**Kick-off: six-axis arm with hock cutter**

Our customers build slaughter lines. They want one floor-standing, six-axis robot arm that arrives with a hydraulic shear and cuts the feet off carcasses hanging on a rail. Today people do this with a heavy hand-held cutter. The line builders put the arm into their own cells and will later hang other tools on it, so it must take those too.

**Numbers**
- 100 arms a year. Works cost aim: €60,000 with shear, without control cabinet.
- The wrist centre must reach 2,500 mm out from the base's turning axis, at any height from 0.3 to 1.8 m. The base must turn a full circle with no dead sector.
- Payload 170 kg, centred 250 mm in front of the tool flange, over the whole reach. Flange to ISO 9409-1-160.
- At least 75°/s on the three main axes and 100°/s on the wrist. Repeat within 0.5 mm.
- The shear takes legs up to 80 mm across and puts at least 25 kN on a 60 mm bone.
- At most 1,500 kg, for the halls' lifting gear. The base and its connections stay within 1.2 m square.

**What it fits into**
- The cell supplies oil at 210 bar, with its own valve, and a cabinet with servo drives on 400 V three-phase. All lines connect at the base.
- Camera and rail encoder belong to the cell.

**Conditions**
- Hosed down every day; blood, fat and hair. Food-grade lubricants only.
- If control fails at full speed and reach, the base's turn must end safely, and the customer's fitter must be able to put the arm back to work.

Processes and suppliers are open. Please come back with a layout, the load on each axis and an honest list of weak points.

## Design

## How long, and what that costs the shoulder

The shoulder stands 410 mm ahead of the base axis and 865 mm up. At 2,500 mm out and 1.8 m high, the wrist is 2,290 mm from it. A 1,000 mm link and a 1,390 mm forearm, set 50 mm above the elbow, span 2,391 mm. In that far corner the elbow is still bent by 34°, away from the straight position where an arm loses control of its path.

The load's centre lies 1,000 + 1,390 + 210 + 250 = 2,850 mm from the shoulder: 170 kg × 9.81 × 2.85 = 4.8 kN m. The arm's own weight adds an estimated 5.3 kN m. Each axis gives motor torque × ratio × 0.8, or less if reducer or cable bears less.

| Axis | Needs, kN m | Gives, lasting | Limited by |
|---|---|---|---|
| A1 | acceleration only | 2.9 (7.8 peak) | 9 A cable and motor at full speed, 18 N m × 200.7 × 0.8 |
| A2 | 10.1, or up to 4.8 balanced | 4.9 | reducer |
| A3 | 3.1 load + about 1.3 own weight | 4.9 | reducer |
| A4 | 0.8, wrist bent square | 0.9 | reducer |
| A5 | 0.8 | 0.98 | reducer |
| A6 | load centred, near zero | 0.8 | motor, 10 N m × 100 × 0.8 |

A2 cannot do this alone.

## Five choices that set the layout

| Question | Taken | Rejected, and why |
|---|---|---|
| Holding the arm up | nitrogen spring on a 205 mm lever | No balance: twice A2's rating. Coil spring with the same 19 to 32 kN over 232 mm: 36 kg of wire at 800 MPa |
| Wrist motors | three, behind the elbow | Moving two 13 kg motors 1.7 m out to the wrist adds 0.4 kN m at A2 |
| End of A1's turn | a pin pushes a sliding dog | A fixed 40 mm pin and 40 mm stop at 280 mm radius lose 16° of the circle |
| Shear's thrust | two Ø40 pistons side by side | One Ø57 piston leaves under 4 mm of wall in a 64 mm thick body |
| Forearm tube | aluminium | Iron adds 20 kg at 1.65 m, 0.32 kN m |

The spring's annulus, 63 bore less 45 rod, is 1,527 mm². Charged to 125 bar with the link upright, it reaches 208 bar with the link level and pulls 32 kN at a 198 mm lever: 6.3 kN m.

A2 has most to hold with the link some 55° forward, where the spring gives about 4.5 kN m. A charge of 120 bar would give 4.5 × 5 / 125 = 0.18 kN m less there and leave A2 with 4.95, more than its reducer bears; at 125 bar it holds 4.77. With the link level and the forearm folded back, the spring outpulls the load, by 6.3 + 3.7 − 5.7 = 4.3 kN m. After a fast stroke the gas peaks at 287 bar, and the burst disc opens at 330.

## One set of drives, bought several times

The cost aim rules out tailoring each axis. A1 to A3 share one motor, A4 to A6 a smaller one (A5's with a socket for its shaft), and A2 and A3 share one 210:1 cycloidal reducer. A5 and A6 use the same reducer size at 160:1 and 100:1. Each reducer brings its axis's main bearings. A1's see about 13 kN m of tilt, which its maker must confirm.

A1's reducer is hollow. A tube with an 88 mm bore carries cables and hoses through its oil room, so the motor stands beside it and drives through a 24:112 gear pair.

## Three shafts through one forearm

A 45 mm tube turns A4. Inside it, a 25 mm tube turns A6, and inside that a 12 mm shaft turns A5. Mitre gears and two side belts take the inner pair on through the fork. The long inner tube would whirl, so a second needle bearing cuts its longest span to 811 mm. With the inner shaft's mass and stiffness it then whirls near 4,700 rpm and runs at 3,000.

At its rear flange the forearm carries about 3.3 kN m. The 226/204 mm tube sees 9 MPa. The eight M12 screws on a 150 mm circle see 4 × 3,300 / (8 × 0.15) = 11 kN at most, well under their preload of about 40 kN.

## Stopping 3,400 kg m² without breaking iron

The loaded arm, stretched out at 90°/s, holds about 4.2 kJ. The dog moves 72 mm either way, then crushes a 40 × 4 mm aluminium tube: 90 kN × 48 mm = 4.3 kJ. The fold force is an estimate, and the spinning motor and gears add energy that this sum leaves out. A motor that still drives can peak at 75 N m × 200.7 × 0.8 = 12 kN m, and adds up to 12 kN m / 0.28 m × 48 mm = 2.1 kJ. The tube needs a thicker wall for all of this, to be worked out and crush-tested; pin, dog and base must bear its higher force. A fitter can replace the tube, but has to unanchor the arm and lift the column off the base to reach it. The base needs a covered opening beside each tube, and a dowel that can be drawn from there, so that the tube can be changed with the column on. The iron behind the tube takes its push and must stay whole; the base's wall must be checked with the openings in it. A2 and A3 run onto polyurethane buffers.

## Cutting the bone

Two pistons at 210 bar push 2 × 1,257 mm² × 21 MPa = 53 kN. Toggle links turn two crescent blades by 49° about one bolt. With the edges 60 mm apart, each link pushes 32.8 kN at 86 mm and the bone sits 89 mm out: 32 kN, or about 28 kN after 10% friction. Force at the bone rises from there. Open, the blade tips stand 90 mm apart. Closed, the edges pass each other by about 3.5 mm.

## What the main families are made of

At 100 a year, patterns and cores pay and dies do not. Castings get draft, core openings that later become seats or plugged holes, and pads wherever a tool must cut.

| Pieces | Material | Process |
|---|---|---|
| Base, column, link arm, wrist head, balancer eye | ductile iron | sand-cast, milled |
| Forearm housing, extension, fork, connector box | aluminium A356 | sand-cast, machined |
| Forearm spacer, core plugs, caps, cable tube; wrist cover | aluminium 6061 | turned; milled |
| Spring barrel; gland; rod and pins; piston and bushes | S355; ductile iron; 42CrMo4; bronze | turned, running faces honed or ground |
| A1 gear pair | 16MnCr5 | hobbed, case-hardened |
| Long drive shafts | hardened shaft steel | sawn, ground |
| Stop pin, dog; crush tubes | 42CrMo4; 6063 | turned, milled; sawn |
| Shear body, pistons, yoke, links, blades | stainless 420 | milled, turned or laser-cut; links, yoke and blades hardened |
| Cheeks, trough plate, hose bracket | stainless 304 | laser-cut |
| Lid, hatch, cable guard | aluminium 5052 | laser-cut |

## Lines, water and oil

A box behind the base takes the power and data sockets, and two bulkhead couplers below it take the oil. Twelve cables and two DN5 hoses rise through A1. Four cables end at the A1 and A2 motors; the other eight and the hoses loop over the shoulder, climb the link and roll over a saddle to the forearm. The hoses go on alone, in slack loops past the wrist. Lip seals close the gear rooms, which hold food-grade oil; the main motors are ordered with shaft seals of their own, which keep the oil of A1 and A2 out of them. Drillings drain wash water from the bowl round A1's reducer.

## Building and mending it

Assembly runs outward: base with stop, column on its reducer, link with counterbalance, forearm, A4 tube, wrist with its shafts, wrist motors, flange, shear, then box and harness. The resolver board comes out on a hatch while the arm stays anchored. Fork and A5 reducer are reamed together for four dowels, so they must be replaced as a pair.

## Check against the brief

| Target | Verdict |
|---|---|
| 2,500 mm out, 0.3 to 1.8 m high | met: 2,801 mm at shoulder height, 2,500 mm up to 2.0 m |
| Full circle | met: ±185° |
| 170 kg over the whole reach | not shown yet: A2 needs up to 4.8 kN m lasting and has 4.9, a reserve of just under 3% on an estimated own weight. The arm's moment must be worked out from its pieces' weights before release; if it comes out higher, the spring or A2's reducer must change. Below 122 bar the reserve is gone, so the spring must be charged at the hall's temperature and checked with a test gauge |
| Flange | met: ISO 9409-1-160, with eleven M10 on a 160 mm circle and a 100 mm recess. Later tools bolt on here too, but find only the two oil lines; the buyer must tell us what else they need |
| 75 and 100°/s | met by ratio: 85 and 110°/s at least. Stretched and fully loaded, A2 and A3 hold it only briefly, as their motors give 3.0 kN m lasting at full speed; the mean torque over a working cycle is still to be worked out |
| 0.5 mm repeat | to be tested |
| 80 mm leg | met: 90 mm mouth |
| 25 kN on 60 mm bone | 28 kN calculated; friction to be tested |
| 1,500 kg | about 1,200 kg estimated; to be weighed |
| 1.2 m square | met: about 1,020 × 890 mm over the sockets, which leaves 180 mm for the plugs |
| 210 bar, 400 V, lines at the base | met: hoses and couplers rated 350 bar, motors wound for 400 V, all sockets and inlets on the base |
| Wash-down | to be tested |
| Food-grade lubricants | met in the arm: we fill with food-grade oil and grease, and order sealed bearings and motors with food-grade grease. The shear runs on the cell's oil, whose grade the buyer has yet to confirm |
| Runaway stop | **missed**: up to 4.2 + 2.1 kJ, and the spinning parts, meet a tube for 4.3; stopping to be tested, on the crush tube; getting back to work is a weak spot, as the column must come off to renew it |
| €60,000 | not costed, and quotes must be in hand before release; shared drives, sand castings and bar stock serve it |

One more weak spot: with A5 at its end and A6 near a full turn, the hoses bend to an estimated 19 mm radius, about twice their own thickness and far tighter than a hose maker allows. Programs must keep out of those corners. A hose that bursts at 210 bar can injure, so limits locked in the cell's drives must bar them too; none are set yet. Which angles these are is still open: they have to be tried out on the arm, with no pressure in the hoses.

## The crush tube is still too weak

The model that follows has the 4 mm tube and a closed base wall. Both hold up its release. So do the barred wrist angles until they have been tried out, the arm's moment at A2 until it has been worked out, and the quotes until they are in hand.

design.py (build123d, millimetres) builds the pieces and their assembly, and ends with product, the parts list, where each made piece names the folder of its shop programs. Its other words: bodies: what moves as one, the first standing still; joins: how the copies of a body hold; joints: a tree, each at 0 in the pose drawn; stops: copies that meet at the end of a range; loops: pins that close a linkage; couples: gears, screws, belts and cables; followers: pushed along until they touch; order: each copy with the way it comes from, and how far; show: about six seconds of the product at work; stands: false if it is held, hung or bolted down; mounted: what a wall, door or bench holds; pushed: stays until it is moved on; in_place: wound, tied or threaded where it sits; yearly: how many are made in a year; spec: the ratings, loads, sizes and flows of such a product; drives: what moves each axis; tools: tool points with their payload; unit: two parts of one bought reducer or screw; harnesses: wires and cables with their ends, holds and runs, cut to length. Part 1 of 5:

FILE: design.py
"""Six-axis slaughterhouse arm with a hydraulic hock shear.

The arm reaches along +x. Link arm and counterbalance lie on the -y side, the A2 and A3 motors on the +y side.
"""
import math
from dataclasses import dataclass
from functools import cache

from build123d import *


def facing(way, x=0, y=0, z=0):
    """A plane through a point that looks along "+X", "-Y" and so on."""
    normal = [(1 if way[0] == "+" else -1) * (axis == way[1]) for axis in "XYZ"]
    return Plane((x, y, z), x_dir=(0, 1, 0) if way[1] == "X" else (1, 0, 0), z_dir=normal)


def turned_by(plane, angle):
    return Plane(plane.location * Rot(0, 0, angle))


def polar(radius, angle, centre=(0, 0)):
    return centre[0] + radius * math.cos(math.radians(angle)), centre[1] + radius * math.sin(math.radians(angle))


def radial(radius, angle, z):
    """A plane that looks away from the z axis."""
    return Plane((*polar(radius, angle), z), x_dir=(0, 0, 1), z_dir=(*polar(1, angle), 0))


def fan(inner, outer, half, facets=1):
    """A sector about +u, with chords for its arcs."""
    angles = [half * (2 * k / facets - 1) for k in range(facets + 1)]
    return [polar(outer, a) for a in angles] + [polar(inner, a) for a in angles[::-1]]


def both_sides(points):
    """An outline from its half on +u."""
    return points + [(-u, *rest) for u, *rest in points[::-1] if u]


def ring(count, circle, start=0):
    """The points of a bolt circle."""
    return [polar(circle / 2, start + 360 * k / count) for k in range(count)]


def corners(u, v):
    return [(u, v), (-u, v), (-u, -v), (u, -v)]


PITCH = {3: 0.5, 4: 0.7, 5: 0.8, 6: 1, 8: 1.25, 10: 1.5, 12: 1.75, 16: 2, 20: 2.5, 24: 3}


@dataclass
class Holes:
    """Like holes in a face that looks out of the metal. kind: drill, tap or ream; sink: a counterbore's diameter and depth; passage: how deep the drill goes on; slot: the length along u of a milled one."""
    face: Plane
    points: list
    d: float
    depth: float
    kind: str = "drill"
    through: bool = False
    sink: tuple = (0, 0)
    fine: float = 0
    flat: bool = False
    passage: float = 0
    slot: float = 0

    @property
    def pitch(self):
        return self.fine or PITCH[self.d]

    @property
    def drill_d(self):
        return {"drill": self.d, "ream": self.d - 0.5 if self.d > 13 else self.d - 0.2}.get(self.kind) or round(self.d - self.pitch + 0.01, 1)

    @property
    def drill_depth(self):
        if self.passage or self.through or self.kind == "drill":
            return self.passage or self.depth
        return self.depth + (1 if self.kind == "ream" else (1.6 if self.flat else 3) * self.pitch)

    def seats(self, lift=0):
        """Where the heads of the screws bear."""
        return [self.face.location * Pos(u, v, lift - self.sink[1]) for u, v in self.points]

    def slot_outlines(self):
        with BuildSketch(mode=Mode.PRIVATE) as sketch:
            SlotOverall(self.slot, self.d)
        return [seat * sketch.face() for seat in self.seats()]

    def threads(self):
        ends = [[tuple(self.face.from_local_coords((u, v, w))) for w in (0, -self.depth)] for u, v in self.points]
        return [{"male": False, "d": self.d, "pitch": self.pitch, "from": a, "to": b} for a, b in ends]


@dataclass(eq=False)
class Reducer:
    """A cycloidal reducer along z: the case's mounting face is z = 0, and the output looks toward +z."""
    case: list  # outside of the case, (r, z) from back to front
    carrier_r: float
    back: float
    output: float
    pilot: tuple  # radius and height on the output; a recess if the height is negative
    input_r: float
    bearing: tuple  # radial and axial section of the two main bearings
    case_holes: Holes
    output_holes: Holes
    dowels: list
    ports: tuple = ()

    @property
    def dowel_holes(self):
        return dowel_holes(Plane.XY.offset(self.output), self.dowels)


@dataclass(eq=False)
class Motor:
    """A servo motor with brake and resolver: the flange's face is z = 0, and the body lies toward +z."""
    side: float
    length: float
    cap: tuple  # side and length of the resolver's cap
    flange: float
    pilot_d: float
    circle: float
    hole_d: float
    shaft: tuple  # diameter and length


@dataclass(eq=False)
class Clamp:
    """A pipe clamp to DIN 3015 that stands on z = 0, with its bore along x."""
    bore: float
    length: float
    centres: float
    height: float

    @property
    def points(self):
        return [(0, -self.centres / 2), (0, self.centres / 2)]

    @property
    def holes(self):
        return Holes(Plane.XY.offset(self.height), self.points, 6.6, self.height, through=True, sink=(11, self.height - 29))

    def tapped(self, seat, wall=0):
        return Holes(seat, self.points, 6, wall or 13, "tap", through=bool(wall))


def dowel_holes(face, points):
    return Holes(face, points, DOWEL[0], DOWEL_DEPTH, "ream")


def dowel_slot(face, unit):
    """The pilot centres a reducer's output, so the dowel that clocks it enters a radial slot"""
    return Holes(face, unit.dowels[:1], DOWEL_SLOT[0], DOWEL_DEPTH, slot=DOWEL_SLOT[1])


def gauge_hole(face, depth=8, through=False, sink=(0, 0)):
    """One of the two holes that the mastering gauge enters, across a joint, when the axis stands at its reference."""
    return Holes(face, CENTRE, 6, depth, "ream", through, sink)


def plug_hole(face, d, passage, sunk=0.5):
    """A port for a taper plug, which lies so far under the face."""
    pitch, length = TAPER_PLUGS[d]
    return Holes(face, CENTRE, d, sunk + length + 2 * pitch, "tap", fine=pitch, passage=passage)


CENTRE = [(0, 0)]
DRAFT = 1.5
LEAD = 0.8  # lead-in of bores and spigots
EDGE = 0.4  # cut edges that a hand meets are broken by this
SLIP = 0.02  # off the radius of a spigot or shaft that slides into its bore
TIGHT = 0.02  # on the radius of what is pressed in
SNUG = 0.008  # on the radius of a ball bearing's ring, and of a mitre gear's bore
SEAT = 0.06  # on the radius of a milled seat that a bought unit slides into
CLOSE_SEAT = 0.02  # H7, where the seat sets the centre distance of gears

# Axes
SHOULDER_OUT, SHOULDER_UP = 410, 865
LINK_LENGTH = 1000
ELBOW_OFFSET = 50
FOREARM_LENGTH = 1390
FLANGE_OUT = 210
POSE = {"A1": 0, "A2": -90, "A3": 92, "A4": 18, "A5": 25.5, "A6": 6}
RANGE = {"A1": (-185, 185), "A2": (-142, 0), "A3": (-120, 148), "A4": (-350, 350), "A5": (-120, 120), "A6": (-350, 350)}
OVERRUN = 1.5  # from the end of the range to the buffer, on A1, A2 and A3

# Parallel keys, DIN 6885: width, height, depth in the shaft
KEY_4, KEY_8, KEY_10 = (4, 4, 2.5), (8, 5, 3.1), (10, 8, 5)
# Circlips, DIN 471: shaft, groove and outside diameter, thickness, width of the groove
CLIP_12, CLIP_25 = (12, 11.5, 17, 1, 1.1), (25, 23.9, 31, 1.2, 1.3)
CLIP_45 = (45, 44, 48.6, 1.5, 1.6)  # a snap ring WR 45, whose shallow groove spares the tube's wall
# Depth of an O-ring's groove for each cord, 20% squeeze
GROOVE_1_5, GROOVE_2, GROOVE_3 = 1.2, 1.6, 2.4
BAND_T, BAND_GAP, SEAL_PRELOAD = 1.55, 0.2, 0.15  # a guide band's thickness, the gap that it keeps, and the share by which a slide ring's energiser is squeezed
DOWEL = (8, 24)
DOWEL_DEPTH, DOWEL_SLOT = DOWEL[1] / 2 + 0.5, (DOWEL[0] + SLIP, DOWEL[0] + 2)
TAPER_PLUGS = {10: (1, 8), 20: (1.5, 10)}  # DIN 906: pitch and length
SHAFT_LEAD = (0.5, 2)  # cone at the ends of the long shafts
KEEPER = (3.2, 9, 1.6)  # wide M6 washer that keeps a pin or a bearing in

# Clamps of the harness: for the two hoses with twelve cables, with eight, and alone
LARGE_CLAMP, SMALL_CLAMP, HOSE_CLAMP, CLAMP_W = Clamp(38, 71, 52, 58), Clamp(30, 59, 40, 42), Clamp(18, 42, 26, 33), 30

# Motors and reducers
MAIN_MOTOR = Motor(190, 335, (160, 55), 18, 180, 215, 13.5, (32, 66))
WRIST_MOTOR = Motor(155, 265, (153, 45), 14, 130, 165, 12, (24, 78))
SOCKET_MOUTH, SHAFT_SHOULDER = (24, 0, 24), 5
MOTOR_SHAFT_HOLE = Holes(facing("-Z", z=-MAIN_MOTOR.shaft[1]), CENTRE, 12, 28, "tap")
A1_CASE, A1_OUTPUT = ring(16, 450, 11.25), ring(12, 280, 15)
ARM_CASE, ARM_OUTPUT = ring(16, 270, 11.25), ring(12, 148, 15)
A4_CASE, A4_OUTPUT = ring(12, 204, 15), ring(8, 134, 22.5)
HAND_CASE, HAND_OUTPUT = ring(12, 174, 15), ring(8, 78, 22.5)
A1_DRAIN_AT = (186, 211)  # radius and angle
A1_REDUCER = Reducer([(210 - SLIP, -8), (210 - SLIP, 0), (240, 0), (240, 40), (210, 40), (210, 140)], 195, 10, 150, (80 - SLIP, 6), 80, (24, 26),
                     Holes(facing("+Z", z=40), A1_CASE, 13.5, 40, through=True), Holes(facing("+Z", z=150), A1_OUTPUT, 16, 27, "tap"), [(110, 0)],
                     (Holes(facing("+Z", z=150), [polar(A1_DRAIN_AT[0], -A1_DRAIN_AT[1])], 10, 20, through=True),))
ARM_REDUCER = Reducer([(120 - SLIP, -37), (120 - SLIP, 0), (167, 0), (167, 16), (164, 19), (156, 19), (151, 30), (151, 76), (149, 78)], 108, -33, 80, (50 - SLIP, 6), 26, (16, 20),
                      Holes(facing("+Z", z=78), ARM_CASE, 13.5, 78, through=True, sink=(20, 38)), Holes(facing("+Z", z=80), ARM_OUTPUT, 16, 28, "tap"), [(85, 0)])
A4_REDUCER = Reducer([(90 - SLIP, -62), (90 - SLIP, 0), (112, 0), (113, 1), (113, 11), (110, 16)], 83, -62, 18, (58 - SLIP, 4), 30, (8, 12),
                     Holes(facing("+Z", z=16), A4_CASE, 9, 16, through=True, sink=(14, 8.5)), Holes(facing("-Z", z=-62), A4_OUTPUT, 11, 80, through=True), [(69, 0)])
HAND_REDUCER = Reducer([(75 - SLIP, -44), (75 - SLIP, 0), (98, 0), (98, 15), (96, 17)], 67, -41, 22, (25, -5), 15, (9, 12),
                       Holes(facing("+Z", z=17), HAND_CASE, 9, 17, through=True, sink=(14, 8.5)), Holes(facing("+Z", z=22), HAND_OUTPUT, 10, 19, "tap"), ring(4, 86))
A1_SEAT_R, ARM_SEAT_R, HAND_SEAT_R, MAIN_PILOT_R = 210 + CLOSE_SEAT, 120 + SEAT, 75 + SEAT, MAIN_MOTOR.pilot_d / 2 + CLOSE_SEAT
RATIO = {"A1": 43, "A2": 210, "A3": 210, "A4": 160, "A5": 160, "A6": 100}

# Base
FOOT_R, FOOT_H, FOOT_RELIEF, PAD_H = 432, 105, 8, 40
DRUM_R, DRUM_TOP, DRUM_WALL = (374, 365), 505, 13
COLUMN_Z = 515
DECK_Z, DECK_T, DECK_R = COLUMN_Z - A1_REDUCER.output, 24, 205
NOTCH_Y, NOTCH_W, NOTCH_BACK = 128, 78, 355  # the notches run back to the drum, so that a socket of 58 mm goes over the anchors' nuts
SIDE_PAD = [(-180, 330), (180, 330), (180, 393), (125, 446), (-125, 446), (-180, 393)]
SIDE_GROOVE = (100, 12)
END_PAD = [(340, -170), (392, -170), (442, -122), (442, 122), (392, 170), (340, 170)]
ANCHOR_HOLES = Holes(facing("+Z", z=PAD_H), corners(390, NOTCH_Y) + corners(135, 404), 25, PAD_H, through=True)  # for M24 anchors
LOCATING_HOLES = Holes(facing("-Z"), [(78, 422), (-78, -422)], 20, PAD_H, "ream", through=True)
DECK_HOLES = Holes(facing("-Z", z=DECK_Z - DECK_T), A1_OUTPUT, 17.5, DECK_T, through=True, sink=(30, 1))
BASE_CLAMP_HOLES = LARGE_CLAMP.tapped(facing("-Z", -120, 165, DECK_Z - DECK_T))
DECK_DOWEL = dowel_slot(Plane.XY.offset(DECK_Z), A1_REDUCER)
A1_GAUGE = polar(355, 190)
BASE_GAUGE = gauge_hole(facing("+Z", *A1_GAUGE, DRUM_TOP), 7)
# Drillings in ribs lead wash water from the bowl round the A1 reducer, and the reducer's oil, out through the drum
DRAIN_Z, DRAIN_RIB_W, GULLY_R, GULLY_ANGLES = 345, 34, 219, (100, 224)
DRAIN_RIBS = [(GULLY_R - 19, angle) for angle in GULLY_ANGLES] + [(A1_DRAIN_AT[0] - 18, A1_DRAIN_AT[1])]
SUMPS = [Holes(Plane.XY.offset(DECK_Z), points, d, DECK_Z - DRAIN_Z) for points, d in (([polar(GULLY_R, angle) for angle in GULLY_ANGLES], 18), ([polar(*A1_DRAIN_AT)], 10))]
GULLIES = [Holes(radial(369, angle, DRAIN_Z), CENTRE, 18.5, 369 - GULLY_R) for angle in GULLY_ANGLES]
A1_DRAIN = plug_hole(radial(369, A1_DRAIN_AT[1], DRAIN_Z), 20, 367 - A1_DRAIN_AT[0], 1)
# Two bulkhead couplers under the connector box take the power pack's hoses
BULKHEAD_L, BULKHEAD_PORTS = 25, Holes(facing("-X", -DRUM_R[0], 0, 230), [(-22, 0), (22, 0)], 14, 18, "tap", through=True, fine=1.5, sink=(25, 6.5))

# A1 stop, for more than a turn: a pin under the column pushes a dog along a trough in the base, against a buffer
STOP_CIRCLE, STOP_PIN_R, STOP_PIN_ANGLE, STOP_PIN_SEAT = 280, 20, -80, (23, 42)  # the disc cover lies under the pin's shoulder
# A buffer is a crush tube, which is renewed after a crash: it folds under 90 kN by 48 mm, and takes the 4.2 kJ of the loaded arm at full reach and speed
CRUSH_D, CRUSH_WALL, CRUSH_L, CRUSH_STROKE, FOLD_ROOM = 40, 4, 75, 48, 8
TROUGH, TROUGH_OUT, TROUGH_HALF = turned_by(Plane.XY.offset(449), STOP_PIN_ANGLE + 90), 276, 150
DOG, DOG_FINGER, DOG_PLAY, TROUGH_PLATE_T = (80, CRUSH_D, CRUSH_D), (40, 28, 46), 0.3, 12.7
DOG_TRAVEL = round(STOP_PIN_R + DOG_FINGER[0] / 2 + polar(STOP_CIRCLE, RANGE["A1"][1] + OVERRUN - 180)[1])
TROUGH_FLOOR, TROUGH_END = TROUGH.offset(-DOG[2] - DOG_PLAY), DOG[0] / 2 + DOG_TRAVEL + CRUSH_L
TROUGH_SLOT = (2 * (TROUGH_HALF + 8), DOG[1] + DOG_PLAY, 8, (0, TROUGH_OUT))
# The tubes fold in a cast pocket at each end, which is open to the top and drains into the bowl
FOLD_FLOOR, FOLD_POCKET = TROUGH_FLOOR.offset(-FOLD_ROOM), [(TROUGH_HALF, 190), (TROUGH_END, 190), *((u, TROUGH_OUT + CRUSH_D / 2 + FOLD_ROOM, 7) for u in (TROUGH_END, TROUGH_HALF))]
TROUGH_PLATE, TROUGH_SEAT = (both_sides([(TROUGH_HALF + play, 234 - play, 9), (TROUGH_HALF + play, 302 + play, 9), (98 + play, 322 + play, 9)]) for play in (0, 1))
TROUGH_HOLES = Holes(TROUGH, [(u, TROUGH_OUT + v) for row in (25, 55, 85) for u, v in corners(row, 32)], 10, 26, "tap")
TROUGH_DRAIN = Holes(TROUGH_FLOOR, [(0, TROUGH_OUT)], 10, TROUGH_FLOOR.origin.Z - DRAIN_Z)
CRUSH_HOLE = Holes(facing("+X", CRUSH_D / 2, 0, 14), CENTRE, DOWEL[0] + 0.5, CRUSH_WALL + 1, through=True)  # takes the dowel, and starts the first fold
TROUGH_DOWELS = Holes(FOLD_FLOOR, [(side * (TROUGH_END - CRUSH_HOLE.face.origin.Z), TROUGH_OUT) for side in (-1, 1)], DOWEL[0], 13, "ream", passage=13)
TROUGH_PLATE_HOLES = Holes(Plane.XY.offset(TROUGH_PLATE_T), TROUGH_HOLES.points, 11, TROUGH_PLATE_T, through=True)

# Connector box
BOX_X, BOX_Z, BOX_W, BOX_H, BOX_L, BOX_WALL, BOX_BACK = -385, 387, 280, 200, 152, 7, 9
BOX_WINDOW = (190, 110)
ENTRY_AT, ENTRY_WINDOW, ENTRY_FRAME, ENTRY_BORE = (48, 0), (48, 48, 20), (90, 70, 17), 33.7  # sealed cable entry on the back of the box, screwed on from inside it
ENTRY_HOLES = Holes(facing("+Z", *ENTRY_AT, BOX_BACK), corners(36, 26), 5, BOX_BACK, "tap", through=True)
LID_T, FOAM_T, LID_SPACER = 7.94, 2.3, (3.2, 6, 1.6)  # lid and hatch each seat on four washers, with the foam squeezed 30%
BOX_FEET, BOX_POSTS = corners(108, 40), corners(124, 84)
BOX_PAD_HOLES = Holes(facing("-X", BOX_X, 0, BOX_Z), BOX_FEET, 8, 15, "tap")
BOX_HOLES = Holes(facing("+Z", z=BOX_BACK), BOX_FEET, 9, BOX_BACK, through=True, sink=(16, 1))
BOX_LID_HOLES = Holes(facing("+Z", z=BOX_L), BOX_POSTS, 6, 16, "tap")
LID_HOLES = Holes(facing("+Z", z=LID_T), BOX_POSTS, 6.6, LID_T, through=True)
VENT_HOLE = Holes(facing("-X", -BOX_W / 2, 58, 48), CENTRE, 16, 10, "tap", through=True, fine=1.5, sink=(30, 2))
EARTH_HOLE = Holes(facing("+Z", z=BOX_BACK), [(-50, -50)], 6, BOX_BACK, "tap", through=True)
# The board comes out on a hatch in the lid, on leads with a service loop, while the sockets stay; the opening also leads to the earth screws.
# The lid comes off once the power socket's inserts are unscrewed from the front and pushed back
HATCH_AT, HATCH, HATCH_WINDOW, HATCH_T = (-52, 0), (148, 162, 14), (128, 118, 3), 4.76
HATCH_HOLES = Holes(facing("+Z", z=HATCH_T), corners(52, 72), 6.6, HATCH_T, through=True)
HATCH_THREADS = Holes(facing("+Z", *HATCH_AT, LID_T), HATCH_HOLES.points, 6, LID_T, "tap", through=True)
BOARD, STANDOFF = (120, 110, 1.6), 10
BOARD_HOLES = Holes(facing("+Z", z=BOARD[2]), corners(55, 50), 3.2, BOARD[2], through=True)
STANDOFF_HOLES = Holes(facing("-Z"), BOARD_HOLES.points, 3, HATCH_T, "tap", through=True)
POWER_SOCKET_AT, POWER_CUTOUT, DATA_SOCKET_AT = (54, 0), (36, 112), (104, 0)  # Han 24 B and M23 panel cut-outs
POWER_SOCKET_BACK, DATA_SOCKET_BACK = 18, 14
STANDOFF_THREAD = Holes(Plane.XY.offset(STANDOFF), CENTRE, 3, 6, "tap")
POWER_SOCKET_HOLES = Holes(facing("+Z", *POWER_SOCKET_AT, LID_T), corners(16, 65), 4, LID_T, "tap", through=True)
DATA_SOCKET_HOLE = Holes(facing("+Z", *DATA_SOCKET_AT, LID_T), CENTRE, 20, LID_T, "tap", through=True, fine=1.5)
LID_EARTH_HOLE = Holes(facing("-Z", 26, -72), CENTRE, 6, LID_T, "tap", through=True)

# Column
DISC_R, DISC_RIM, DISC_T, DISC_BORE, DISC_BEND = 465, 19, 3.04, 484, 4
PLINTH = [(0, COLUMN_Z), (268, COLUMN_Z), (267, 535), (240, 578), (0, 578)]
PLINTH_TOP, CHAMBER_R, CHAMBER_TOP = PLINTH[-1][1], 206, 560
SHOULDER_NEAR, SHOULDER_FAR = -152, 160
SHOULDER_SLANT = [(92, 1160), (156, 590)]  # (y, z) of the motor side
SHOULDER_BARREL = [(264, SHOULDER_NEAR), (280, -20), (287, SHOULDER_FAR)]
SHOULDER_SEAT, SHOULDER_WEB, A2_MOTOR_Y = -50, (-44, -26), 5
SKIRT = {-140: [(400, COLUMN_Z), (580, 668), (160, 800), (170, COLUMN_Z)], 158: [(428, COLUMN_Z), (678, 750), (140, 800), (150, COLUMN_Z)]}
SHOULDER_BUMPS, BUMP = (56, -31, 146), (24, 105)
GUARD = (198, 243, -139, -41)
STOP_BLOCK, STOP_BLOCK_Y = [(-20, COLUMN_Z), (290, COLUMN_Z), (322, 578), (240, 630), (226, 592), (42, 590), (-8, 549)], -362
TOWER, TOWER_Y = [(-420, COLUMN_Z), (-352, COLUMN_Z), (-336, 735), (-272, 790), (-272, 872), (-405, 868), (-445, 830)], (-183, -106)
WALL, WALL_Y = [(-380, COLUMN_Z), (104, COLUMN_Z), (104, 800), (-120, 800), (-280, 860), (-380, 860)], (-170, -154)
CROSS_WALL = (88, 104)
GEAR_MODULE, GEAR_TEETH, PINION_TEETH, GEAR_W, GEAR_Z, BACKLASH = 2.5, 112, 24, 25, 528, 0.12
A1_MOTOR_Y, A1_MOTOR_Z = GEAR_MODULE * (GEAR_TEETH + PINION_TEETH) / 2, GEAR_Z + MAIN_MOTOR.shaft[1]
GEAR_BORE_R, CABLE_TUBE_R, CABLE_TUBE_FLANGE, TUBE_SEAL_R = 58, 50, (66, 6), 47.5
CABLE_TUBE_L, TUBE_SEAL_W, TUBE_LEAD = 225, 12, (2, 5)  # the seal's lip faces up, to the oil, and a cone leads the tube into it
CABLE_TUBE_HOLES = Holes(facing("+Z", z=CABLE_TUBE_FLANGE[1]), ring(4, 118, 45), 6.6, CABLE_TUBE_FLANGE[1], through=True)
GEAR_HOLES = Holes(facing("+Z", z=GEAR_W), ring(6, 140), 9, GEAR_W, through=True, sink=(15, 9))
A1_INPUT_HOLES = Holes(facing("-Z", z=COLUMN_Z - GEAR_Z), GEAR_HOLES.points, 8, 17, "tap")
DISC_HOLES = Holes(facing("+Z", z=DISC_T), ring(8, 508, 22.5), 6.6, DISC_T, through=True)
DISC_OPENINGS = [Holes(DISC_HOLES.face, [(x, -y)], d, DISC_T, through=True, flat=True) for (x, y), d in ((polar(STOP_CIRCLE, STOP_PIN_ANGLE), 2 * STOP_PIN_R + 2), (A1_GAUGE, 9))]
MAIN_MOTOR_POINTS = ring(4, MAIN_MOTOR.circle, 45)
# A2 stop: a lug on the link meets two block buffers face on, each with an abutment behind it
BUFFER_CIRCLE, BUFFER, STOP_LUG, STOP_LUG_ANGLE, STOP_LUG_Y = 211, (55, 50, 70), (191, 243, 11), 125, -56
BUFFER_SEATS = [Plane(facing("-Y", SHOULDER_OUT, SHOULDER_WEB[0], SHOULDER_UP).location * Rot(0, 0, STOP_LUG_ANGLE + POSE["A2"] - end + side * (STOP_LUG[2] + OVERRUN))
                      * Pos(BUFFER_CIRCLE, side * BUFFER[1] / 2)) for end, side in zip(RANGE["A2"], (1, -1))]
BUFFER_INSERT = Holes(facing("-Z"), CENTRE, 12, 21, "tap")
# Filler and drain of the A2 reducer; each starts on a cast flat that is square to the drill
A2_PORTS, A2_PORT_FLAT = [plug_hole(Plane((SHOULDER_OUT, A2_MOTOR_Y - 6, SHOULDER_UP + side * 110), x_dir=(1, 0, 0), z_dir=(0, 1, side)), 10, 31.5) for side in (1, -1)], (22, 54)

# Counterbalance: nitrogen on the rod side, 0.96 L at 125 bar with the link upright; with the link level 208 bar, 32 kN and 6.3 kN m, and 287 bar after a fast stroke
BALANCER_AT, LEVER_R = (-345, -255, 808), 205
BALANCER_TILT = math.degrees(math.atan2(SHOULDER_UP - BALANCER_AT[2], SHOULDER_OUT - BALANCER_AT[0]))
BALANCER_LENGTH = math.hypot(SHOULDER_UP - BALANCER_AT[2], SHOULDER_OUT - BALANCER_AT[0]) - LEVER_R
BALANCER_STROKE = 270  # the link level needs 232, and 260 with the A2 buffer crushed to half
LEVER_PIN = polar(LEVER_R, 180 + BALANCER_TILT)
EYE_R, EYE_W, EYE_FACE, EYE_CAP = 76, 136, 82, (56, 4)
EYE_POCKET = (28, 48)  # radius and depth of the air room behind the piston
BARREL_R, BARREL_BORE, BARREL_SPIGOT, BARREL_TAIL, BARREL_L = 67, 31.5, 40, 34, 368
GLAND_SEAT, GLAND_LAND, GLAND_THREAD, GLAND_IN = 45, 11, 85, 31  # the sealing land lies in the barrel's mouth, and the thread behind it
HONED_END, GLAND_CORE_R = BARREL_L - 99, GLAND_THREAD / 2 - 1.08
GAS_ROOM = (56, HONED_END + 0.5, BARREL_L - GLAND_IN)
GLAND_R, GLAND_L, ROD_R, PISTON_AT, PISTON_L = 52, 47, 22.5, 54, 36
ROD_EYE_R, ROD_EYE_W, ROD_EYE_L = 33, 40, 52
REAR_PIN_R, REAR_PIN_SEAT, FRONT_PIN_R, FRONT_PIN_L, BUSH_WALL = 22.5, 60, 12.5, 132, 2.5
EYE_VENT = Holes(facing("-Z", 40, 0, -EYE_R), CENTRE, 10, 28, "tap", sink=(22, 18), fine=1, passage=EYE_R - EYE_POCKET[0] + 1)  # for the breather, which faces down
EYE_GREASE = Holes(facing("-Z", 0, 5, -EYE_R), CENTRE, 10, 18, "tap", sink=(22, 8), fine=1, passage=EYE_R - REAR_PIN_R)  # into the room between the bushes
EYE_HOLES = Holes(facing("-X", -EYE_R), corners(28, 45), 13.5, EYE_R + EYE_FACE, through=True, sink=(20, 58))
BARREL_HOLES = Holes(facing("-Z"), EYE_HOLES.points, 12, 24, "tap")
ROD_EYE_HOLE = Holes(facing("-X", -ROD_EYE_L, 0, ROD_EYE_W / 2), CENTRE, 24, ROD_EYE_L - 12, "tap", through=True)
GAS_PORT, BURST_PORT, GAUGE_PORT = (Holes(facing("+X", BARREL_R, 0, GAS_ROOM[2] - 8 - 26 * k), CENTRE, 10, BARREL_R - GAS_ROOM[0] + 1, "tap", through=True, fine=1, sink=(20, 3))
                                    for k in range(3))

COLUMN_HOLES = {
    "case": Holes(facing("-Z", z=COLUMN_Z), A1_CASE, 12, 24, "tap"),
    "disc": Holes(facing("-Z", z=COLUMN_Z), DISC_HOLES.points, 6, 11, "tap"),
    "A1 motor": Holes(facing("+Z", 0, A1_MOTOR_Y, A1_MOTOR_Z), MAIN_MOTOR_POINTS, 12, 21, "tap"),
    "A1 oil": Holes(facing("+Z", -150, 100, PLINTH_TOP), CENTRE, 16, PLINTH_TOP - CHAMBER_TOP, "tap", through=True, fine=1.5, sink=(26, 1)),
    "cable tube": Holes(facing("+Z", z=PLINTH_TOP - 1), CABLE_TUBE_HOLES.points, 6, 11.6, "tap", flat=True),
    "earth": Holes(facing("-X", CROSS_WALL[0], -85, 760), CENTRE, 6, 9, "tap"),
    "output": Holes(facing("+Y", SHOULDER_OUT, -22, SHOULDER_UP), ARM_OUTPUT, 17.5, 28, through=True),
    "A2 motor": Holes(facing("+Y", SHOULDER_OUT, A2_MOTOR_Y, SHOULDER_UP), MAIN_MOTOR_POINTS, 12, 21, "tap"),
    "clamp": LARGE_CLAMP.tapped(turned_by(facing("-X", CROSS_WALL[0], 0, 765), -90), CROSS_WALL[1] - CROSS_WALL[0]),
    "buffers": Holes(facing("+Y", y=SHOULDER_WEB[1]), [(seat.origin.X, -seat.origin.Z) for seat in BUFFER_SEATS], 13.5, 18, through=True, sink=(24, 1)),
    "pin access": Holes(facing("-Y", SHOULDER_OUT, SHOULDER_WEB[0], SHOULDER_UP), [LEVER_PIN], 32, 18, through=True, flat=True),  # to grease and draw the front pin
    "dowel": dowel_slot(facing("-Y", SHOULDER_OUT, SHOULDER_SEAT, SHOULDER_UP), ARM_REDUCER),
    "A1 gauge": gauge_hole(facing("-Z", *A1_GAUGE, COLUMN_Z), 16, True),
    "A2 gauge": gauge_hole(Plane(facing("-Y", SHOULDER_OUT, SHOULDER_WEB[0], SHOULDER_UP).location * Pos(*polar(BUFFER_CIRCLE, STOP_LUG_ANGLE))), 18, True),
}

# Link arm, about the A2 axis
LINK_INNER, LINK_OUTER, LINK_WALL = -162, -424, 13
LINK_FACE = SHOULDER_SEAT - ARM_REDUCER.output
LINK_BOSS = (17, 3)  # radius and height of the four bosses for a supplementary load
LINK_ROWS = [(60, 161, 108), (LINK_LENGTH, 96, 80)]  # height, half width at the inner and at the outer face
HUB_R, ARCH_R, HUB_FLOOR, HUB_STEP = (187, 173), 161, -306, -215
HUB_SLANT = [(-208, -230), (LINK_OUTER - 6, 129)]  # (y, z)
ELBOW_SLANT = [(LINK_OUTER - 2, 690), (-401, 860), (-281, 1160)]
ELBOW_R, CUP_R, CUP_FLOOR, CUP_COVER = (145, 139), 126, -190, -266
LEVER = [(-120, 46), (-222, 40), (-247, -42), (-207, -105), (-70, -42)]
LEVER_SLOT = (BALANCER_AT[1] - 24, BALANCER_AT[1] + 24)
CORE_HOLES, CORE_HOLE_R, SADDLE_R, SADDLE_H, SADDLE_T = (245, 638), 45, 85, 46, 14
CABLE_GUARD, GUARD_T = [(85, 475, 30), (85, 727, 20), (0, 723, 200), (-120, 737, 80), (-245, 670, 100), (-245, 455, 100)], 3.04
GUARD_HOLES = Holes(facing("+Z", y=CORE_HOLES[1], z=GUARD_T), ring(4, 2 * SADDLE_R - SADDLE_T, 45), 6.6, GUARD_T, through=True)
CAP_SEAT, CAP_T = 46, 8.9  # the cap that closes the A2 reducer's oil room toward the beam
# A3 stop: a striker under the forearm meets a buffer at each end of a horn behind the link's elbow
STRIKER, STRIKER_ANGLE, ELBOW_BUFFER, ELBOW_BUFFER_CIRCLE, HORN_H = (173, 205, 10), 270, (20, 25), 185, 48
HORN_ANGLE = STRIKER_ANGLE - 90 - sum(RANGE["A3"]) / 2
HORN_HALF = 180 - (RANGE["A3"][1] - RANGE["A3"][0]) / 2 - STRIKER[2] - OVERRUN - math.degrees(ELBOW_BUFFER[1] / ELBOW_BUFFER_CIRCLE)
HORN = turned_by(facing("+Y", 0, LINK_INNER, LINK_LENGTH), -HORN_ANGLE)
HORN_HOLES = [Holes(Plane(HORN.location * Rot(0, 0, side * HORN_HALF) * Pos(ELBOW_BUFFER_CIRCLE, 0) * Rot(side * (DRAFT - 90), 0, 0)), [(0, -side * HORN_H / 2)], 10, 18, "tap") for side in (1, -1)]
A3_GAUGE = (-180, 40)  # (x, z) from the elbow, with the forearm level
LINK_HOLES = {
    "case": Holes(facing("+Y", y=LINK_FACE), ARM_CASE, 12, 24, "tap"),
    "load": Holes(facing("-Y", 0, LINK_OUTER - LINK_BOSS[1], 324), corners(72, 41), 10, 10, "tap", flat=True),
    "lower clamp": SMALL_CLAMP.tapped(turned_by(facing("+Y", -15, LINK_INNER, 332), -15), LINK_WALL),
    "upper clamp": SMALL_CLAMP.tapped(turned_by(facing("+Y", 0, LINK_INNER, 520), -175), LINK_WALL),
    "guard": Holes(facing("+Y", 0, LINK_INNER + SADDLE_H, CORE_HOLES[1]), GUARD_HOLES.points, 6, 11, "tap"),
    "keeper": Holes(facing("+Y", LEVER_PIN[0], LINK_INNER, LEVER_PIN[1] - 19), CENTRE, 6, 11, "tap"),
    "earth": Holes(facing("+Y", 85, LINK_INNER, 297), CENTRE, 6, LINK_WALL, "tap", through=True),
    "output": Holes(facing("-Y", 0, CUP_FLOOR - 3, LINK_LENGTH), ARM_OUTPUT, 17.5, LINK_INNER - CUP_FLOOR + 3, through=True, sink=(26, 3)),
    "dowel": dowel_slot(facing("+Y", 0, LINK_INNER, LINK_LENGTH), ARM_REDUCER),
    "cover": Holes(facing("-Y", 0, CUP_COVER + 5, LINK_LENGTH), CENTRE, 6, 14, "tap"),
    "A2 gauge": gauge_hole(Plane(facing("+Y", y=STOP_LUG_Y).location * Pos(*polar(BUFFER_CIRCLE, -STOP_LUG_ANGLE)))),
    "A3 gauge": gauge_hole(facing("+Y", A3_GAUGE[0], LINK_INNER + HORN_H, LINK_LENGTH + A3_GAUGE[1]), HORN_H + 4, True),
}

# Forearm, about the point of the A4 axis above the elbow
TUBE_R, FOREARM_WALL = 113, 11
REAR_X, REAR_WALL, HOUSING_END, EXTENSION_END, SPACER_END = -200, 15, 410, 890, 1016
FOREARM_ROWS = [(-160, 80, -218, 245, 22), (175, 80, -150, 165, 72), (HOUSING_END - 10, TUBE_R, -TUBE_R, TUBE_R, TUBE_R - 0.5)]  # x, half width, bottom, top, corner
MOTOR_BLOCK, MOTOR_BLOCK_Y = [(REAR_X, -290), (-154, -290), (-136, -205), (-134, 235), (-156, 326), (REAR_X, 342)], 86
ELBOW_SEAT, A3_MOTOR_Y, GEARBOX_WALL = LINK_INNER + ARM_REDUCER.output, 100, (-43, -30)
LOAD_BOSS, LOAD_BOSS_R = Plane(Pos(305, 0, 188) * Rot(0, 6, 0)), 48  # leans with the forearm's back
LOAD_HOLES = Holes(LOAD_BOSS, ring(2, 72, 60), 8, 14, "tap")
BUFFER_PAD, BUFFER_PAD_Y = [(330, 66), (352, -12)], -115
MOTOR_PITCH, MOTOR_CLOCK = 172, 18
A6_BELT_X, A4_BELT_X, A4_BEARING_X = -182, -149, -116
TUBE_FRONT, TUBE_REAR, TUBE_SPIGOT = ring(8, 150), ring(8, 150, 22.5), 55
WRIST_PILOTS = {z: WRIST_MOTOR.pilot_d / 2 + (1 if z else SEAT) for z in (-MOTOR_PITCH, 0, MOTOR_PITCH)}  # the outer motors slide 1 mm each way to set their belts
WRIST_MOTOR_POINTS = [(u, v + z) for z in WRIST_PILOTS for u, v in ring(4, WRIST_MOTOR.circle, 45 - MOTOR_CLOCK)]
FOREARM_HOLES = {
    "case": Holes(facing("-Y", 0, ELBOW_SEAT, -ELBOW_OFFSET), ARM_CASE, 12, 24, "tap"),
    "pad": Holes(facing("-Y", y=BUFFER_PAD_Y), BUFFER_PAD, 10, 7, "tap", flat=True),
    "A3 motor": Holes(facing("+Y", 0, A3_MOTOR_Y, -ELBOW_OFFSET), MAIN_MOTOR_POINTS, 12, 21, "tap"),
    "wrist motors": Holes(facing("-X", REAR_X), WRIST_MOTOR_POINTS, 10, 19, "tap"),
    "near clamp": SMALL_CLAMP.tapped(turned_by(facing("-Y", -100, -113, -268), -6)),
    "far clamp": SMALL_CLAMP.tapped(turned_by(facing("+Y", -173, 92, -262), -90)),
    "hose clamp": HOSE_CLAMP.tapped(facing("+Y", 300, TUBE_R)),
    "keepers": Holes(facing("-X", A4_BEARING_X - 1.5), ring(2, 82, 90), 6, 17.5, "tap", through=True, sink=(20, 1.5)),
    "earth": Holes(facing("+Y", -160, MOTOR_BLOCK_Y, -165), CENTRE, 6, 9, "tap"),
    "front": Holes(facing("+X", HOUSING_END), TUBE_REAR, 12, 24, "tap", through=True),
    "A3 gauge": gauge_hole(facing("-Y", A3_GAUGE[0], -MOTOR_BLOCK_Y, A3_GAUGE[1] - ELBOW_OFFSET)),
}
A3_FILLER = plug_hole(facing("+Z", 0, -50, 208), 20, 146, 18)
A3_DRAIN = plug_hole(Plane(FOREARM_HOLES["case"].face.location * radial(159, 292.5, -36).location), 10, 42, 1.5)
EXTENSION_L, SPACER_L, TUBE_FLANGE = EXTENSION_END - HOUSING_END, SPACER_END - EXTENSION_END, 22
WASHER_12, WASHER_SEAT = (6.5, 12, 2.5), (88, TUBE_FLANGE, TUBE_FLANGE + 4)  # the washers lie on a turned face
EXTENSION_HOLES = {
    "rear": Holes(facing("-Z"), TUBE_REAR, 13.5, TUBE_FLANGE, through=True),
    "access": Holes(facing("+Z", z=EXTENSION_L), TUBE_REAR, 25, TUBE_FLANGE, through=True),
    "front": Holes(facing("+Z", z=EXTENSION_L), TUBE_FRONT, 12, TUBE_FLANGE, "tap", through=True),
}
SPACER_HOLES = {
    "rear": Holes(facing("+Z", z=TUBE_FLANGE + 15), TUBE_FRONT, 13.5, TUBE_FLANGE + 15, through=True),
    "case": Holes(facing("+Z", z=SPACER_L), A4_CASE, 8, 20, "tap"),
    "A4 gauge": gauge_hole(radial(TUBE_R, -90, SPACER_L - 20)),
}
A4_PORTS = [plug_hole(radial(TUBE_R, angle, 46), 10, 26) for angle in (67.5, -67.5)]  # filler and drain

# Wrist gearing, as distances from the point where a pair of mitre gears' axes meet
CROSS_X = -220
LARGE_MITRE, SMALL_MITRE = (2.5, 30, 12, 32, 46.5, 17, (20, 0)), (2, 20, 8, 12.5, 27, 12, (10, 4))  # module, teeth, face width, front, back, hub radius, radius and length of the nose
QUILL_START, QUILL_END, SHAFT_START, SHAFT_END, NEEDLE_W = 28, 131.5, 9, 161, 14
SLEEVE_R, SLEEVE_NOSE, SLEEVE_SEAT, SLEEVE_END, SLEEVE_FLANGE_R, SLEEVE_FLATS = 40, 43, 92, 100, 57, 86
SLEEVE_BEARINGS = (47, 79)
PULLEY_TEETH, PULLEY_R, PULLEY_W, BELT_W, BELT_T = 30, 37.5, 26, 20, 2.6  # HTD 8M
# Ports over the set screws of the tubes' pulleys
KEY_SPOT = Holes(facing("+Y", A4_BELT_X + PULLEY_W / 2, MOTOR_BLOCK_Y), CENTRE, 14, 6.5, flat=True)
KEY_PORTS = [plug_hole(face, 10, 20) for face in (KEY_SPOT.face.offset(-KEY_SPOT.depth), facing("+Y", A6_BELT_X + PULLEY_W / 2, MOTOR_BLOCK_Y))]
QUILL_PULLEY, SHAFT_PULLEY = 102, QUILL_END + 1
ROLLER_R, ROLLER_AT, ROLLER_Z, ECCENTRIC, ROLLER_SPACER = 25, (91, 36), (12, 34), 3, 30  # turning a roller's hub takes up 1.6 mm of belt each way
ROLLER_HOLE = Holes(facing("+Z", z=ROLLER_Z[1]), CENTRE, 8.4, ROLLER_Z[1], through=True, sink=(14, 5))
APEX_X = FOREARM_LENGTH + CROSS_X
A6_TUBE_END, A5_SHAFT_END, A5_INPUT_START = APEX_X - A6_BELT_X + 4, APEX_X - REAR_X + 26, -70
A4_TUBE = (A4_BELT_X - 2, SPACER_END - 20)
A4_CLIPS = (A4_BEARING_X - CLIP_45[4], A4_BEARING_X + 12)
# A second needle bearing steadies the A6 tube in the A4 tube: the shafts whirl at 4700 rpm, and run at 3000
TUBE_NEEDLE_W, TUBE_MOUTH = 16, Holes(facing("+Z", z=A4_TUBE[1]), CENTRE, 33, 320, flat=True)
TUBE_NEEDLES = (A4_TUBE[0], A4_TUBE[1] - TUBE_MOUTH.depth - TUBE_NEEDLE_W)
DRIVE_CLIPS = (SMALL_MITRE[3] - CLIP_12[4], A6_TUBE_END + 1)  # with a thrust washer at each end of the A6 tube, they hold the A5 shaft both ways
STEADIES = (480, 920)
NEEDLE_SEATS = [Holes(end, CENTRE, 16, NEEDLE_W, "ream") for end in (facing("-Z", z=QUILL_START), facing("+Z", z=A6_TUBE_END))]
SLEEVE_HOLES = Holes(facing("+Z", z=SLEEVE_END), corners(*polar(50, 75)), 6.6, SLEEVE_END - SLEEVE_SEAT, through=True)

# Fork, about the wrist centre
FORK_X = SPACER_END + A4_REDUCER.output - FOREARM_LENGTH
LEG_R, LEG_REAR, LEG_INNER, LEG_JOINT, COVER_H, COVER_BLEND = 86, -274, -80, -140, 27, 10
GASKET_T, GASKET_SET = 1.5, 1.2  # free and squeezed
FAR_LEG, FAR_LEG_R = (108, 140), 97
FAR_LEG_ROWS = [(40, LEG_R), (100, FAR_LEG_R), (130, FAR_LEG_R), (152, FAR_LEG_R - 12)]  # y, half height
FORK_PLAN = [(100, LEG_JOINT - 6), (100, LEG_INNER), (-172, LEG_INNER, 12), (-172, 40, 90), (-108, FAR_LEG[0] - 3, 20), (100, FAR_LEG[0] - 3),
             (100, FAR_LEG[1]), (-140, FAR_LEG[1] + 8, 300), (-300, 112, 20), (-308, -70, 25), (LEG_REAR, -112, 10), (LEG_REAR, LEG_JOINT - 6)]
BELT_ROOM, COVER_WALL = (-266, 66), 5  # rear end and radius
COVER_POINTS = [(x, z) for x in (-255, -130, 0) for z in (-75, 75)]
COVER_HOLES = Holes(facing("+Z", z=COVER_H), COVER_POINTS, 5.5, COVER_H, through=True, sink=(9.5, 18))
PLUG_R, PLUG_T = 51, 16  # flange of the centring plug
PLUG_HOLES = Holes(Plane.XY, HAND_OUTPUT, 11, PLUG_T, through=True, sink=(17.5, 11))
A5_GAUGE = 76  # under the cover
FORK_SPOT, FORK_SPOT_R = facing("+Y", -85, FAR_LEG[1] + 5), 27  # seat of the hose clamp
FORK_HOLES = {
    "output": Holes(facing("-X", FORK_X), A4_OUTPUT, 10, 23, "tap"),
    "rear sleeve": Holes(facing("-X", CROSS_X - SLEEVE_SEAT), SLEEVE_HOLES.points, 6, 14, "tap"),
    "cross sleeve": Holes(facing("-Y", CROSS_X, -SLEEVE_SEAT), SLEEVE_HOLES.points, 6, 14, "tap"),
    "tilt sleeve": Holes(facing("-Y", 0, -SLEEVE_SEAT), SLEEVE_HOLES.points, 6, 12, "tap", through=True),
    "cover": Holes(facing("-Y", y=LEG_JOINT), COVER_POINTS, 5, 12, "tap"),
    "far leg": Holes(facing("+Y", y=FAR_LEG[1]), HAND_OUTPUT, 11, FAR_LEG[1] - FAR_LEG[0], through=True),
    "rollers": Holes(facing("-Y", 0, -SLEEVE_SEAT, ROLLER_AT[1]), [(CROSS_X + ROLLER_AT[0] - ECCENTRIC, 0), (ECCENTRIC - ROLLER_AT[0], 0)], 8, 12, "tap", through=True),
    "oil": Holes(facing("-Z", CROSS_X, 20, -LEG_R), CENTRE, 16, 18, "tap", through=True, fine=1.5, sink=(26, 4)),
    "hose clamp": HOSE_CLAMP.tapped(FORK_SPOT),
    "A4 dowel": dowel_slot(facing("-X", FORK_X), A4_REDUCER),
    "A5 dowels": Holes(facing("+Y", y=FAR_LEG[1] - PLUG_T), HAND_REDUCER.dowels, DOWEL[0], FAR_LEG[1] - PLUG_T - FAR_LEG[0], "ream", through=True),
    "A4 gauge": gauge_hole(facing("-Z", FORK_X + 16, 0, 1 - LEG_R)),
    "A5 gauge": gauge_hole(facing("-Y", A5_GAUGE, LEG_JOINT), LEG_INNER - LEG_JOINT, True, (8, 40)),
}

# Head and tool flange
HEAD_R, NOSE_R, HEAD_FLAT = 109, 99, -76
NOSE_RIB = (118, 78)  # length, and reach to the far side and upward
HEAD_SEAT, HEAD_BEARING_W, HEAD_SEAL_W = (50, 18), 10, 7  # a shaft seal lies outside the bearing
A5_SEAT, A6_SEAT = FAR_LEG[0] - HAND_REDUCER.output, 146
FLANGE_R, FLANGE_T, FLANGE_RECESS = 100, FLANGE_OUT - A6_SEAT - HAND_REDUCER.output, (50, 8)  # ISO 9409-1-160
HEAD_HOLES = {
    "A5 case": Holes(facing("+Y", y=A5_SEAT), HAND_CASE, 8, 17, "tap"),
    "A6 case": Holes(facing("+X", A6_SEAT), HAND_CASE, 8, 17, "tap"),
    "oil": Holes(facing("-X", -HEAD_R), CENTRE, 16, 24, "tap", through=True, fine=1.5, sink=(26, 6)),
    "A5 gauge": gauge_hole(facing("-Y", A5_GAUGE, HEAD_FLAT)),
    "A6 gauge": gauge_hole(facing("-Z", A6_SEAT - 16, 0, -NOSE_R)),
}
ADAPTER_POINTS = [polar(58, a) for a in (60, 90, 120, 240, 270, 300)]

FLANGE_HOLES = {
    "output": Holes(facing("+Z", z=-FLANGE_RECESS[1]), HAND_OUTPUT, 11, FLANGE_T - FLANGE_RECESS[1], through=True, sink=(17.5, 14)),
    "tool": Holes(Plane.XY, ring(12, 160, 90)[1:], 10, 16, "tap"),
    "dowels": Holes(Plane.XY, [(0, 80), (-58, 0)], 10, 12, "ream"),
    "adapter": Holes(Plane.XY, ADAPTER_POINTS, 8, 17, "tap"),
    "A6 dowel": dowel_slot(facing("-Z", z=-FLANGE_T), HAND_REDUCER),
    "A6 gauge": gauge_hole(radial(FLANGE_R, -90, -23), 7),
}

# Shear, from the tool flange. Two 40 mm pistons at 210 bar push with 53 kN; in their stroke each jaw turns 49 degrees, cuts a 60 mm bone with 28 kN after friction, and passes the other's edge by 3.5 mm
ADAPTER_R, ADAPTER_T = 68, 14
BLOCK_Y, BLOCK_Z, BLOCK_END = 56, 32, 143
BORE_Y, BORE_R, BORE_END, RAM_R, RAM_BUSH_R, STROKE = 25, 20, 130, 10, 18, 85
BUSH_SEAT, BUSH_NOSE_R, BUSH_L, SEAT_CONE = 8, 14, 18, (0.5, 1.5)  # the cone leads the bush's O-ring into its seat
SEAT_ROOT_R = 1  # at the root of the shoulder that stops bush and piston
COUPLER_HEX, COUPLER_NOSE, BONDED_SEAL = 16, 8, (5.35, 8, 1.5)  # the nose stands clear of the cheek's post
COUPLER_END = BONDED_SEAL[2] + COUPLER_HEX + COUPLER_NOSE
PORT_POINTS = [(ADAPTER_T + 8, 0), (BORE_END - 3, 0)]
CHEEK_T, PLATE_T, SLIPPER_T, BLADE_GAP = 3.42, 9.53, 1.9, 0.03
CHEEK = [(ADAPTER_T, BLOCK_Y), (183, 102), (268, 103)]
PIVOT_X, PIVOT_R, PIN_R, TAIL_PIN, TOGGLE_L, TOGGLE_R = 325, 15, 14, (-67, 57), 93, 21
THROAT_X, THROAT_R, BEVEL, EDGE_LAND = 99, 73, 42, 0.2
BEVEL_END, BEVEL_RUN_OUT = 153, 5  # angle and radius: the bevel runs out where no bone comes, short of the pivot's boss
# A facet on the inner face of each hook's tip leads it past the other: its angle about the pivot, the radii that it spans, its depth there and its slope
TIP_ANGLE, TIP_SPAN, TIP_DEPTH, TIP_SLOPE = 15, (140, 220), 1.5, 10
BLADE = [(-142, 74, 6), (-70, 101), (90, 158, 110), (170, 106, 90), (198, 56, 17), (168, 43, 17), (138, 60), (THROAT_X, 0), (38, -38),
         (70, -112, 7), (6, -60, 80), (-40, -14, 30), (-60, 34, 30), (-140, 56, 6)]  # about the pivot; a third number is a corner's radius
TOGGLE_ANGLE = math.degrees(math.asin((TAIL_PIN[1] - BORE_Y) / TOGGLE_L))
YOKE_X, YOKE_PIN_X = BORE_END + BUSH_L + 1, PIVOT_X + TAIL_PIN[0] - polar(TOGGLE_L, TOGGLE_ANGLE)[0]
BLADE_T = PLATE_T - 0.2
JAW_Z = BLADE_GAP + BLADE_T
TOGGLE_Z = JAW_Z + 0.05
SLIPPER_Z = TOGGLE_Z + BLADE_T
SLIDEWAY_Z = SLIPPER_Z + SLIPPER_T + 0.16
TONGUE_Y, TONGUE_R = 40, 24  # two tongues hold the pivot bolt, whose nut draws them in to set the blades' play
# Each blade has a boss with a bush, which bears 105 MPa at the full 58 kN; the bush's free end carries a thrust ring under the tongue
BOSS_PLATE, BOSS_H, PIVOT_BUSH, SUNK = 19.05, SLIDEWAY_Z - SLIPPER_T - 0.05 - BLADE_GAP, (17, 20), 0.3
# A fitted bolt, sunk in the blade's inner face, clamps the link's sleeve to the blade with 45 kN; the joint would gape under 32 kN
TOGGLE_SHANK_R, TOGGLE_HEAD, TOGGLE_COLLAR, TOGGLE_NUT = 10, (14, 3.7), (17, 1.8), (16, 24, 8)
SLIDEWAY = [(x, side * SLIDEWAY_Z, 9) for x, side in ((BLOCK_END, -1), (PIVOT_X + TONGUE_R + 10, -1), (PIVOT_X + TONGUE_R + 10, 1), (BLOCK_END, 1))]
# The rear passage opens into a relief with a lead-in cone, and the front one beyond the piston's travel, so that no seal crosses a hole
RELIEF, RELIEF_CONE = (BORE_R + 0.75, 11.5), 1.3
CYLINDER_STEPS = [(23, 1.5), RELIEF, (BORE_R, BORE_END - ADAPTER_T), (RAM_BUSH_R, BORE_END - ADAPTER_T + BUSH_SEAT), (BUSH_NOSE_R, BLOCK_END - ADAPTER_T + 1)]
YOKE = [(YOKE_X, -41, 3), (YOKE_X + 38, -41, 16), (YOKE_X + 38, 41, 16), (YOKE_X, 41, 3)]
BLOCK_POINTS = [(y, z) for y in (-47, 0, 47) for z in (-22, 22)]
ROW_POINTS, POST_POINTS, TONGUE_POINTS, TONGUE_MIDDLE = [(75, -26), (75, 0), (75, 26)], [(105, -64), (105, 64)], [(248, -29), (248, 29)], [(252, 0)]
CHEEK_HOLES = [Holes(Plane.XY.offset(CHEEK_T), points, d, CHEEK_T, through=True) for points, d in ((ROW_POINTS, 6.6), (POST_POINTS, 11), (TONGUE_POINTS, 9), (TONGUE_MIDDLE, 11))]
# A clamp on a bracket under the lower cheek takes the hoses' pull off the couplers, and leads their loop back and outward, away from the jaws
BRACKET, BRACKET_T = [(66, 37, 8), (66, -37, 8), (118, -53, 8), (146, -26, 8), (88, 37, 8)], 7.94
BRACKET_HOLES = Holes(Plane.XY.offset(BRACKET_T), ROW_POINTS, 6.6, BRACKET_T, through=True)
BRACKET_THREADS = HOSE_CLAMP.tapped(turned_by(facing("+Z", 112, -22, BRACKET_T), 50), BRACKET_T)
ADAPTER_HOLES = {
    "flange": Holes(facing("+Z", z=ADAPTER_T), ADAPTER_POINTS, 9, ADAPTER_T, through=True, sink=(14, 8.5)),
    "block": Holes(facing("-Z", z=-7), BLOCK_POINTS, 9, ADAPTER_T + 7, through=True, sink=(14, 15.5)),
    "dowel": Holes(facing("-Z"), [(-58, 0)], 10, 9, "ream", flat=True),
}
BODY_HOLES = {
    "adapter": Holes(facing("-X", ADAPTER_T), BLOCK_POINTS, 8, 17, "tap"),
    "ports": Holes(facing("+Y", y=BLOCK_Y), PORT_POINTS, 10, 8, "tap", fine=1, flat=True),  # ISO 9974-1 M10 x 1, sealed on the face
    "passages": Holes(facing("+Y", y=BLOCK_Y), PORT_POINTS, 5.5, BLOCK_Y + 8, through=True),
    "pivot": Holes(facing("-Z", PIVOT_X, 0, -BLOCK_Z), CENTRE, 2 * PIVOT_R, 2 * BLOCK_Z, "ream", through=True),
}
CHEEK_THREADS = {way: [Holes(facing(way, z=z), ROW_POINTS, 6, 8.1, "tap", flat=True),
                       *(Holes(facing(way, z=z), points, d, BLOCK_Z - SLIDEWAY_Z, "tap", through=True) for points, d in ((TONGUE_POINTS, 8), (TONGUE_MIDDLE, 10)))]
                 for way, z in (("+Z", BLOCK_Z), ("-Z", -BLOCK_Z))}
YOKE_HOLES = Holes(facing("-X", YOKE_X), [(-BORE_Y, 0), (BORE_Y, 0)], 12, 18, "tap")
TRUNNIONS, TRUNNION_H = [facing("+Z", YOKE_PIN_X, BORE_Y, JAW_Z), facing("-Z", YOKE_PIN_X, -BORE_Y, -JAW_Z)], SLIDEWAY_Z - 0.5 - JAW_Z
TOGGLE_HOLES = Holes(facing("+Z", z=BLADE_T), [(0, 0), (TOGGLE_L, 0)], 2 * PIN_R, BLADE_T, "ream", through=True)
TOGGLE_GREASE = Holes(facing("+Y", 0, TOGGLE_R, BLADE_T / 2), TOGGLE_HOLES.points, 5, TOGGLE_R - PIN_R + 0.5, "tap", through=True)
BLADE_HOLES = {
    "pivot": Holes(facing("+Z", z=BOSS_H), CENTRE, 2 * PIVOT_BUSH[0], BOSS_H, "ream", through=True),
    "tail": Holes(facing("-Z", *TAIL_PIN), CENTRE, 2 * TOGGLE_SHANK_R, BLADE_T, "ream", through=True, sink=(2 * TOGGLE_HEAD[0] + 1, TOGGLE_HEAD[1] + SUNK)),
    "heel": Holes(facing("+Z", z=BLADE_T), [(50, -86)], 6, BLADE_T, "tap", through=True),
}

# Turned pieces: (r, z) round the section; a third number is a chamfer. Grooves: (radius at the floor, z from, z to)
CABLE_TUBE = [(44, -CABLE_TUBE_L, 1), (TUBE_SEAL_R - TUBE_LEAD[0], -CABLE_TUBE_L), (TUBE_SEAL_R, TUBE_LEAD[1] - CABLE_TUBE_L), (TUBE_SEAL_R, -21), (CABLE_TUBE_R - SLIP, -17),
              (CABLE_TUBE_R - SLIP, 0), (CABLE_TUBE_FLANGE[0], 0), (*CABLE_TUBE_FLANGE, 1), (44, CABLE_TUBE_FLANGE[1], 3)]
GEAR_BLANK = [(GEAR_BORE_R, 0, LEAD), (GEAR_MODULE * (GEAR_TEETH / 2 + 1), 0), (GEAR_MODULE * (GEAR_TEETH / 2 + 1), GEAR_W), (GEAR_BORE_R, GEAR_W, LEAD)]
PINION_W, PINION_L, PINION_R = GEAR_W + 2, MAIN_MOTOR.shaft[1] - SHAFT_SHOULDER + 0.5, GEAR_MODULE * (PINION_TEETH / 2 + 1)  # the end screw clamps its hub against the shaft's shoulder
PINION_BLANK = [(16, 0, LEAD), (PINION_R, 0), (PINION_R, PINION_W), (24, PINION_W), (24, PINION_L, 1), (16, PINION_L, LEAD)]
ELBOW_COVER = [(0, -8), (CUP_R - 4.15, -8, LEAD), (CUP_R - 4.15, 0, 0.5), (72, 0), (66, 3), (0, 3)]
ELBOW_GROOVE, ELBOW_SCREW = (CUP_R - 4 - GROOVE_3, -6, -2), Holes(Plane.XY.offset(3), CENTRE, 6.6, 11, through=True, sink=(11, 6))
REDUCER_CAP = [(0, 0), (ARM_SEAT_R - 0.15, 0, LEAD), (ARM_SEAT_R - 0.15, CAP_T, 0.5), (108, CAP_T), (108, CAP_T - 2), (0, CAP_T - 2)]
CAP_GROOVE = (ARM_SEAT_R - GROOVE_3, 2.5, 6.5)
STOP_PIN = [(0, -41), (STOP_PIN_R, -41, 2), (STOP_PIN_R, 0), (STOP_PIN_SEAT[0] + TIGHT, 0), (STOP_PIN_SEAT[0] + TIGHT, STOP_PIN_SEAT[1], 2), (0, STOP_PIN_SEAT[1])]
CORE_PLUG_GROOVE, CORE_LAND_R = (CORE_HOLE_R - GROOVE_3, -8, -4), CORE_HOLE_R + 0.045  # the land behind the O-ring is pressed in, against the air that warms in the link
CORE_PLUG = [(0, -11), (CORE_HOLE_R - 0.08, -11, LEAD), (CORE_HOLE_R - 0.08, CORE_PLUG_GROOVE[2]), (CORE_LAND_R, CORE_PLUG_GROOVE[2] + 0.5), (CORE_LAND_R, 0),
             (CORE_HOLE_R + 3, 0), (CORE_HOLE_R + 3, 2, 1), (0, 2)]
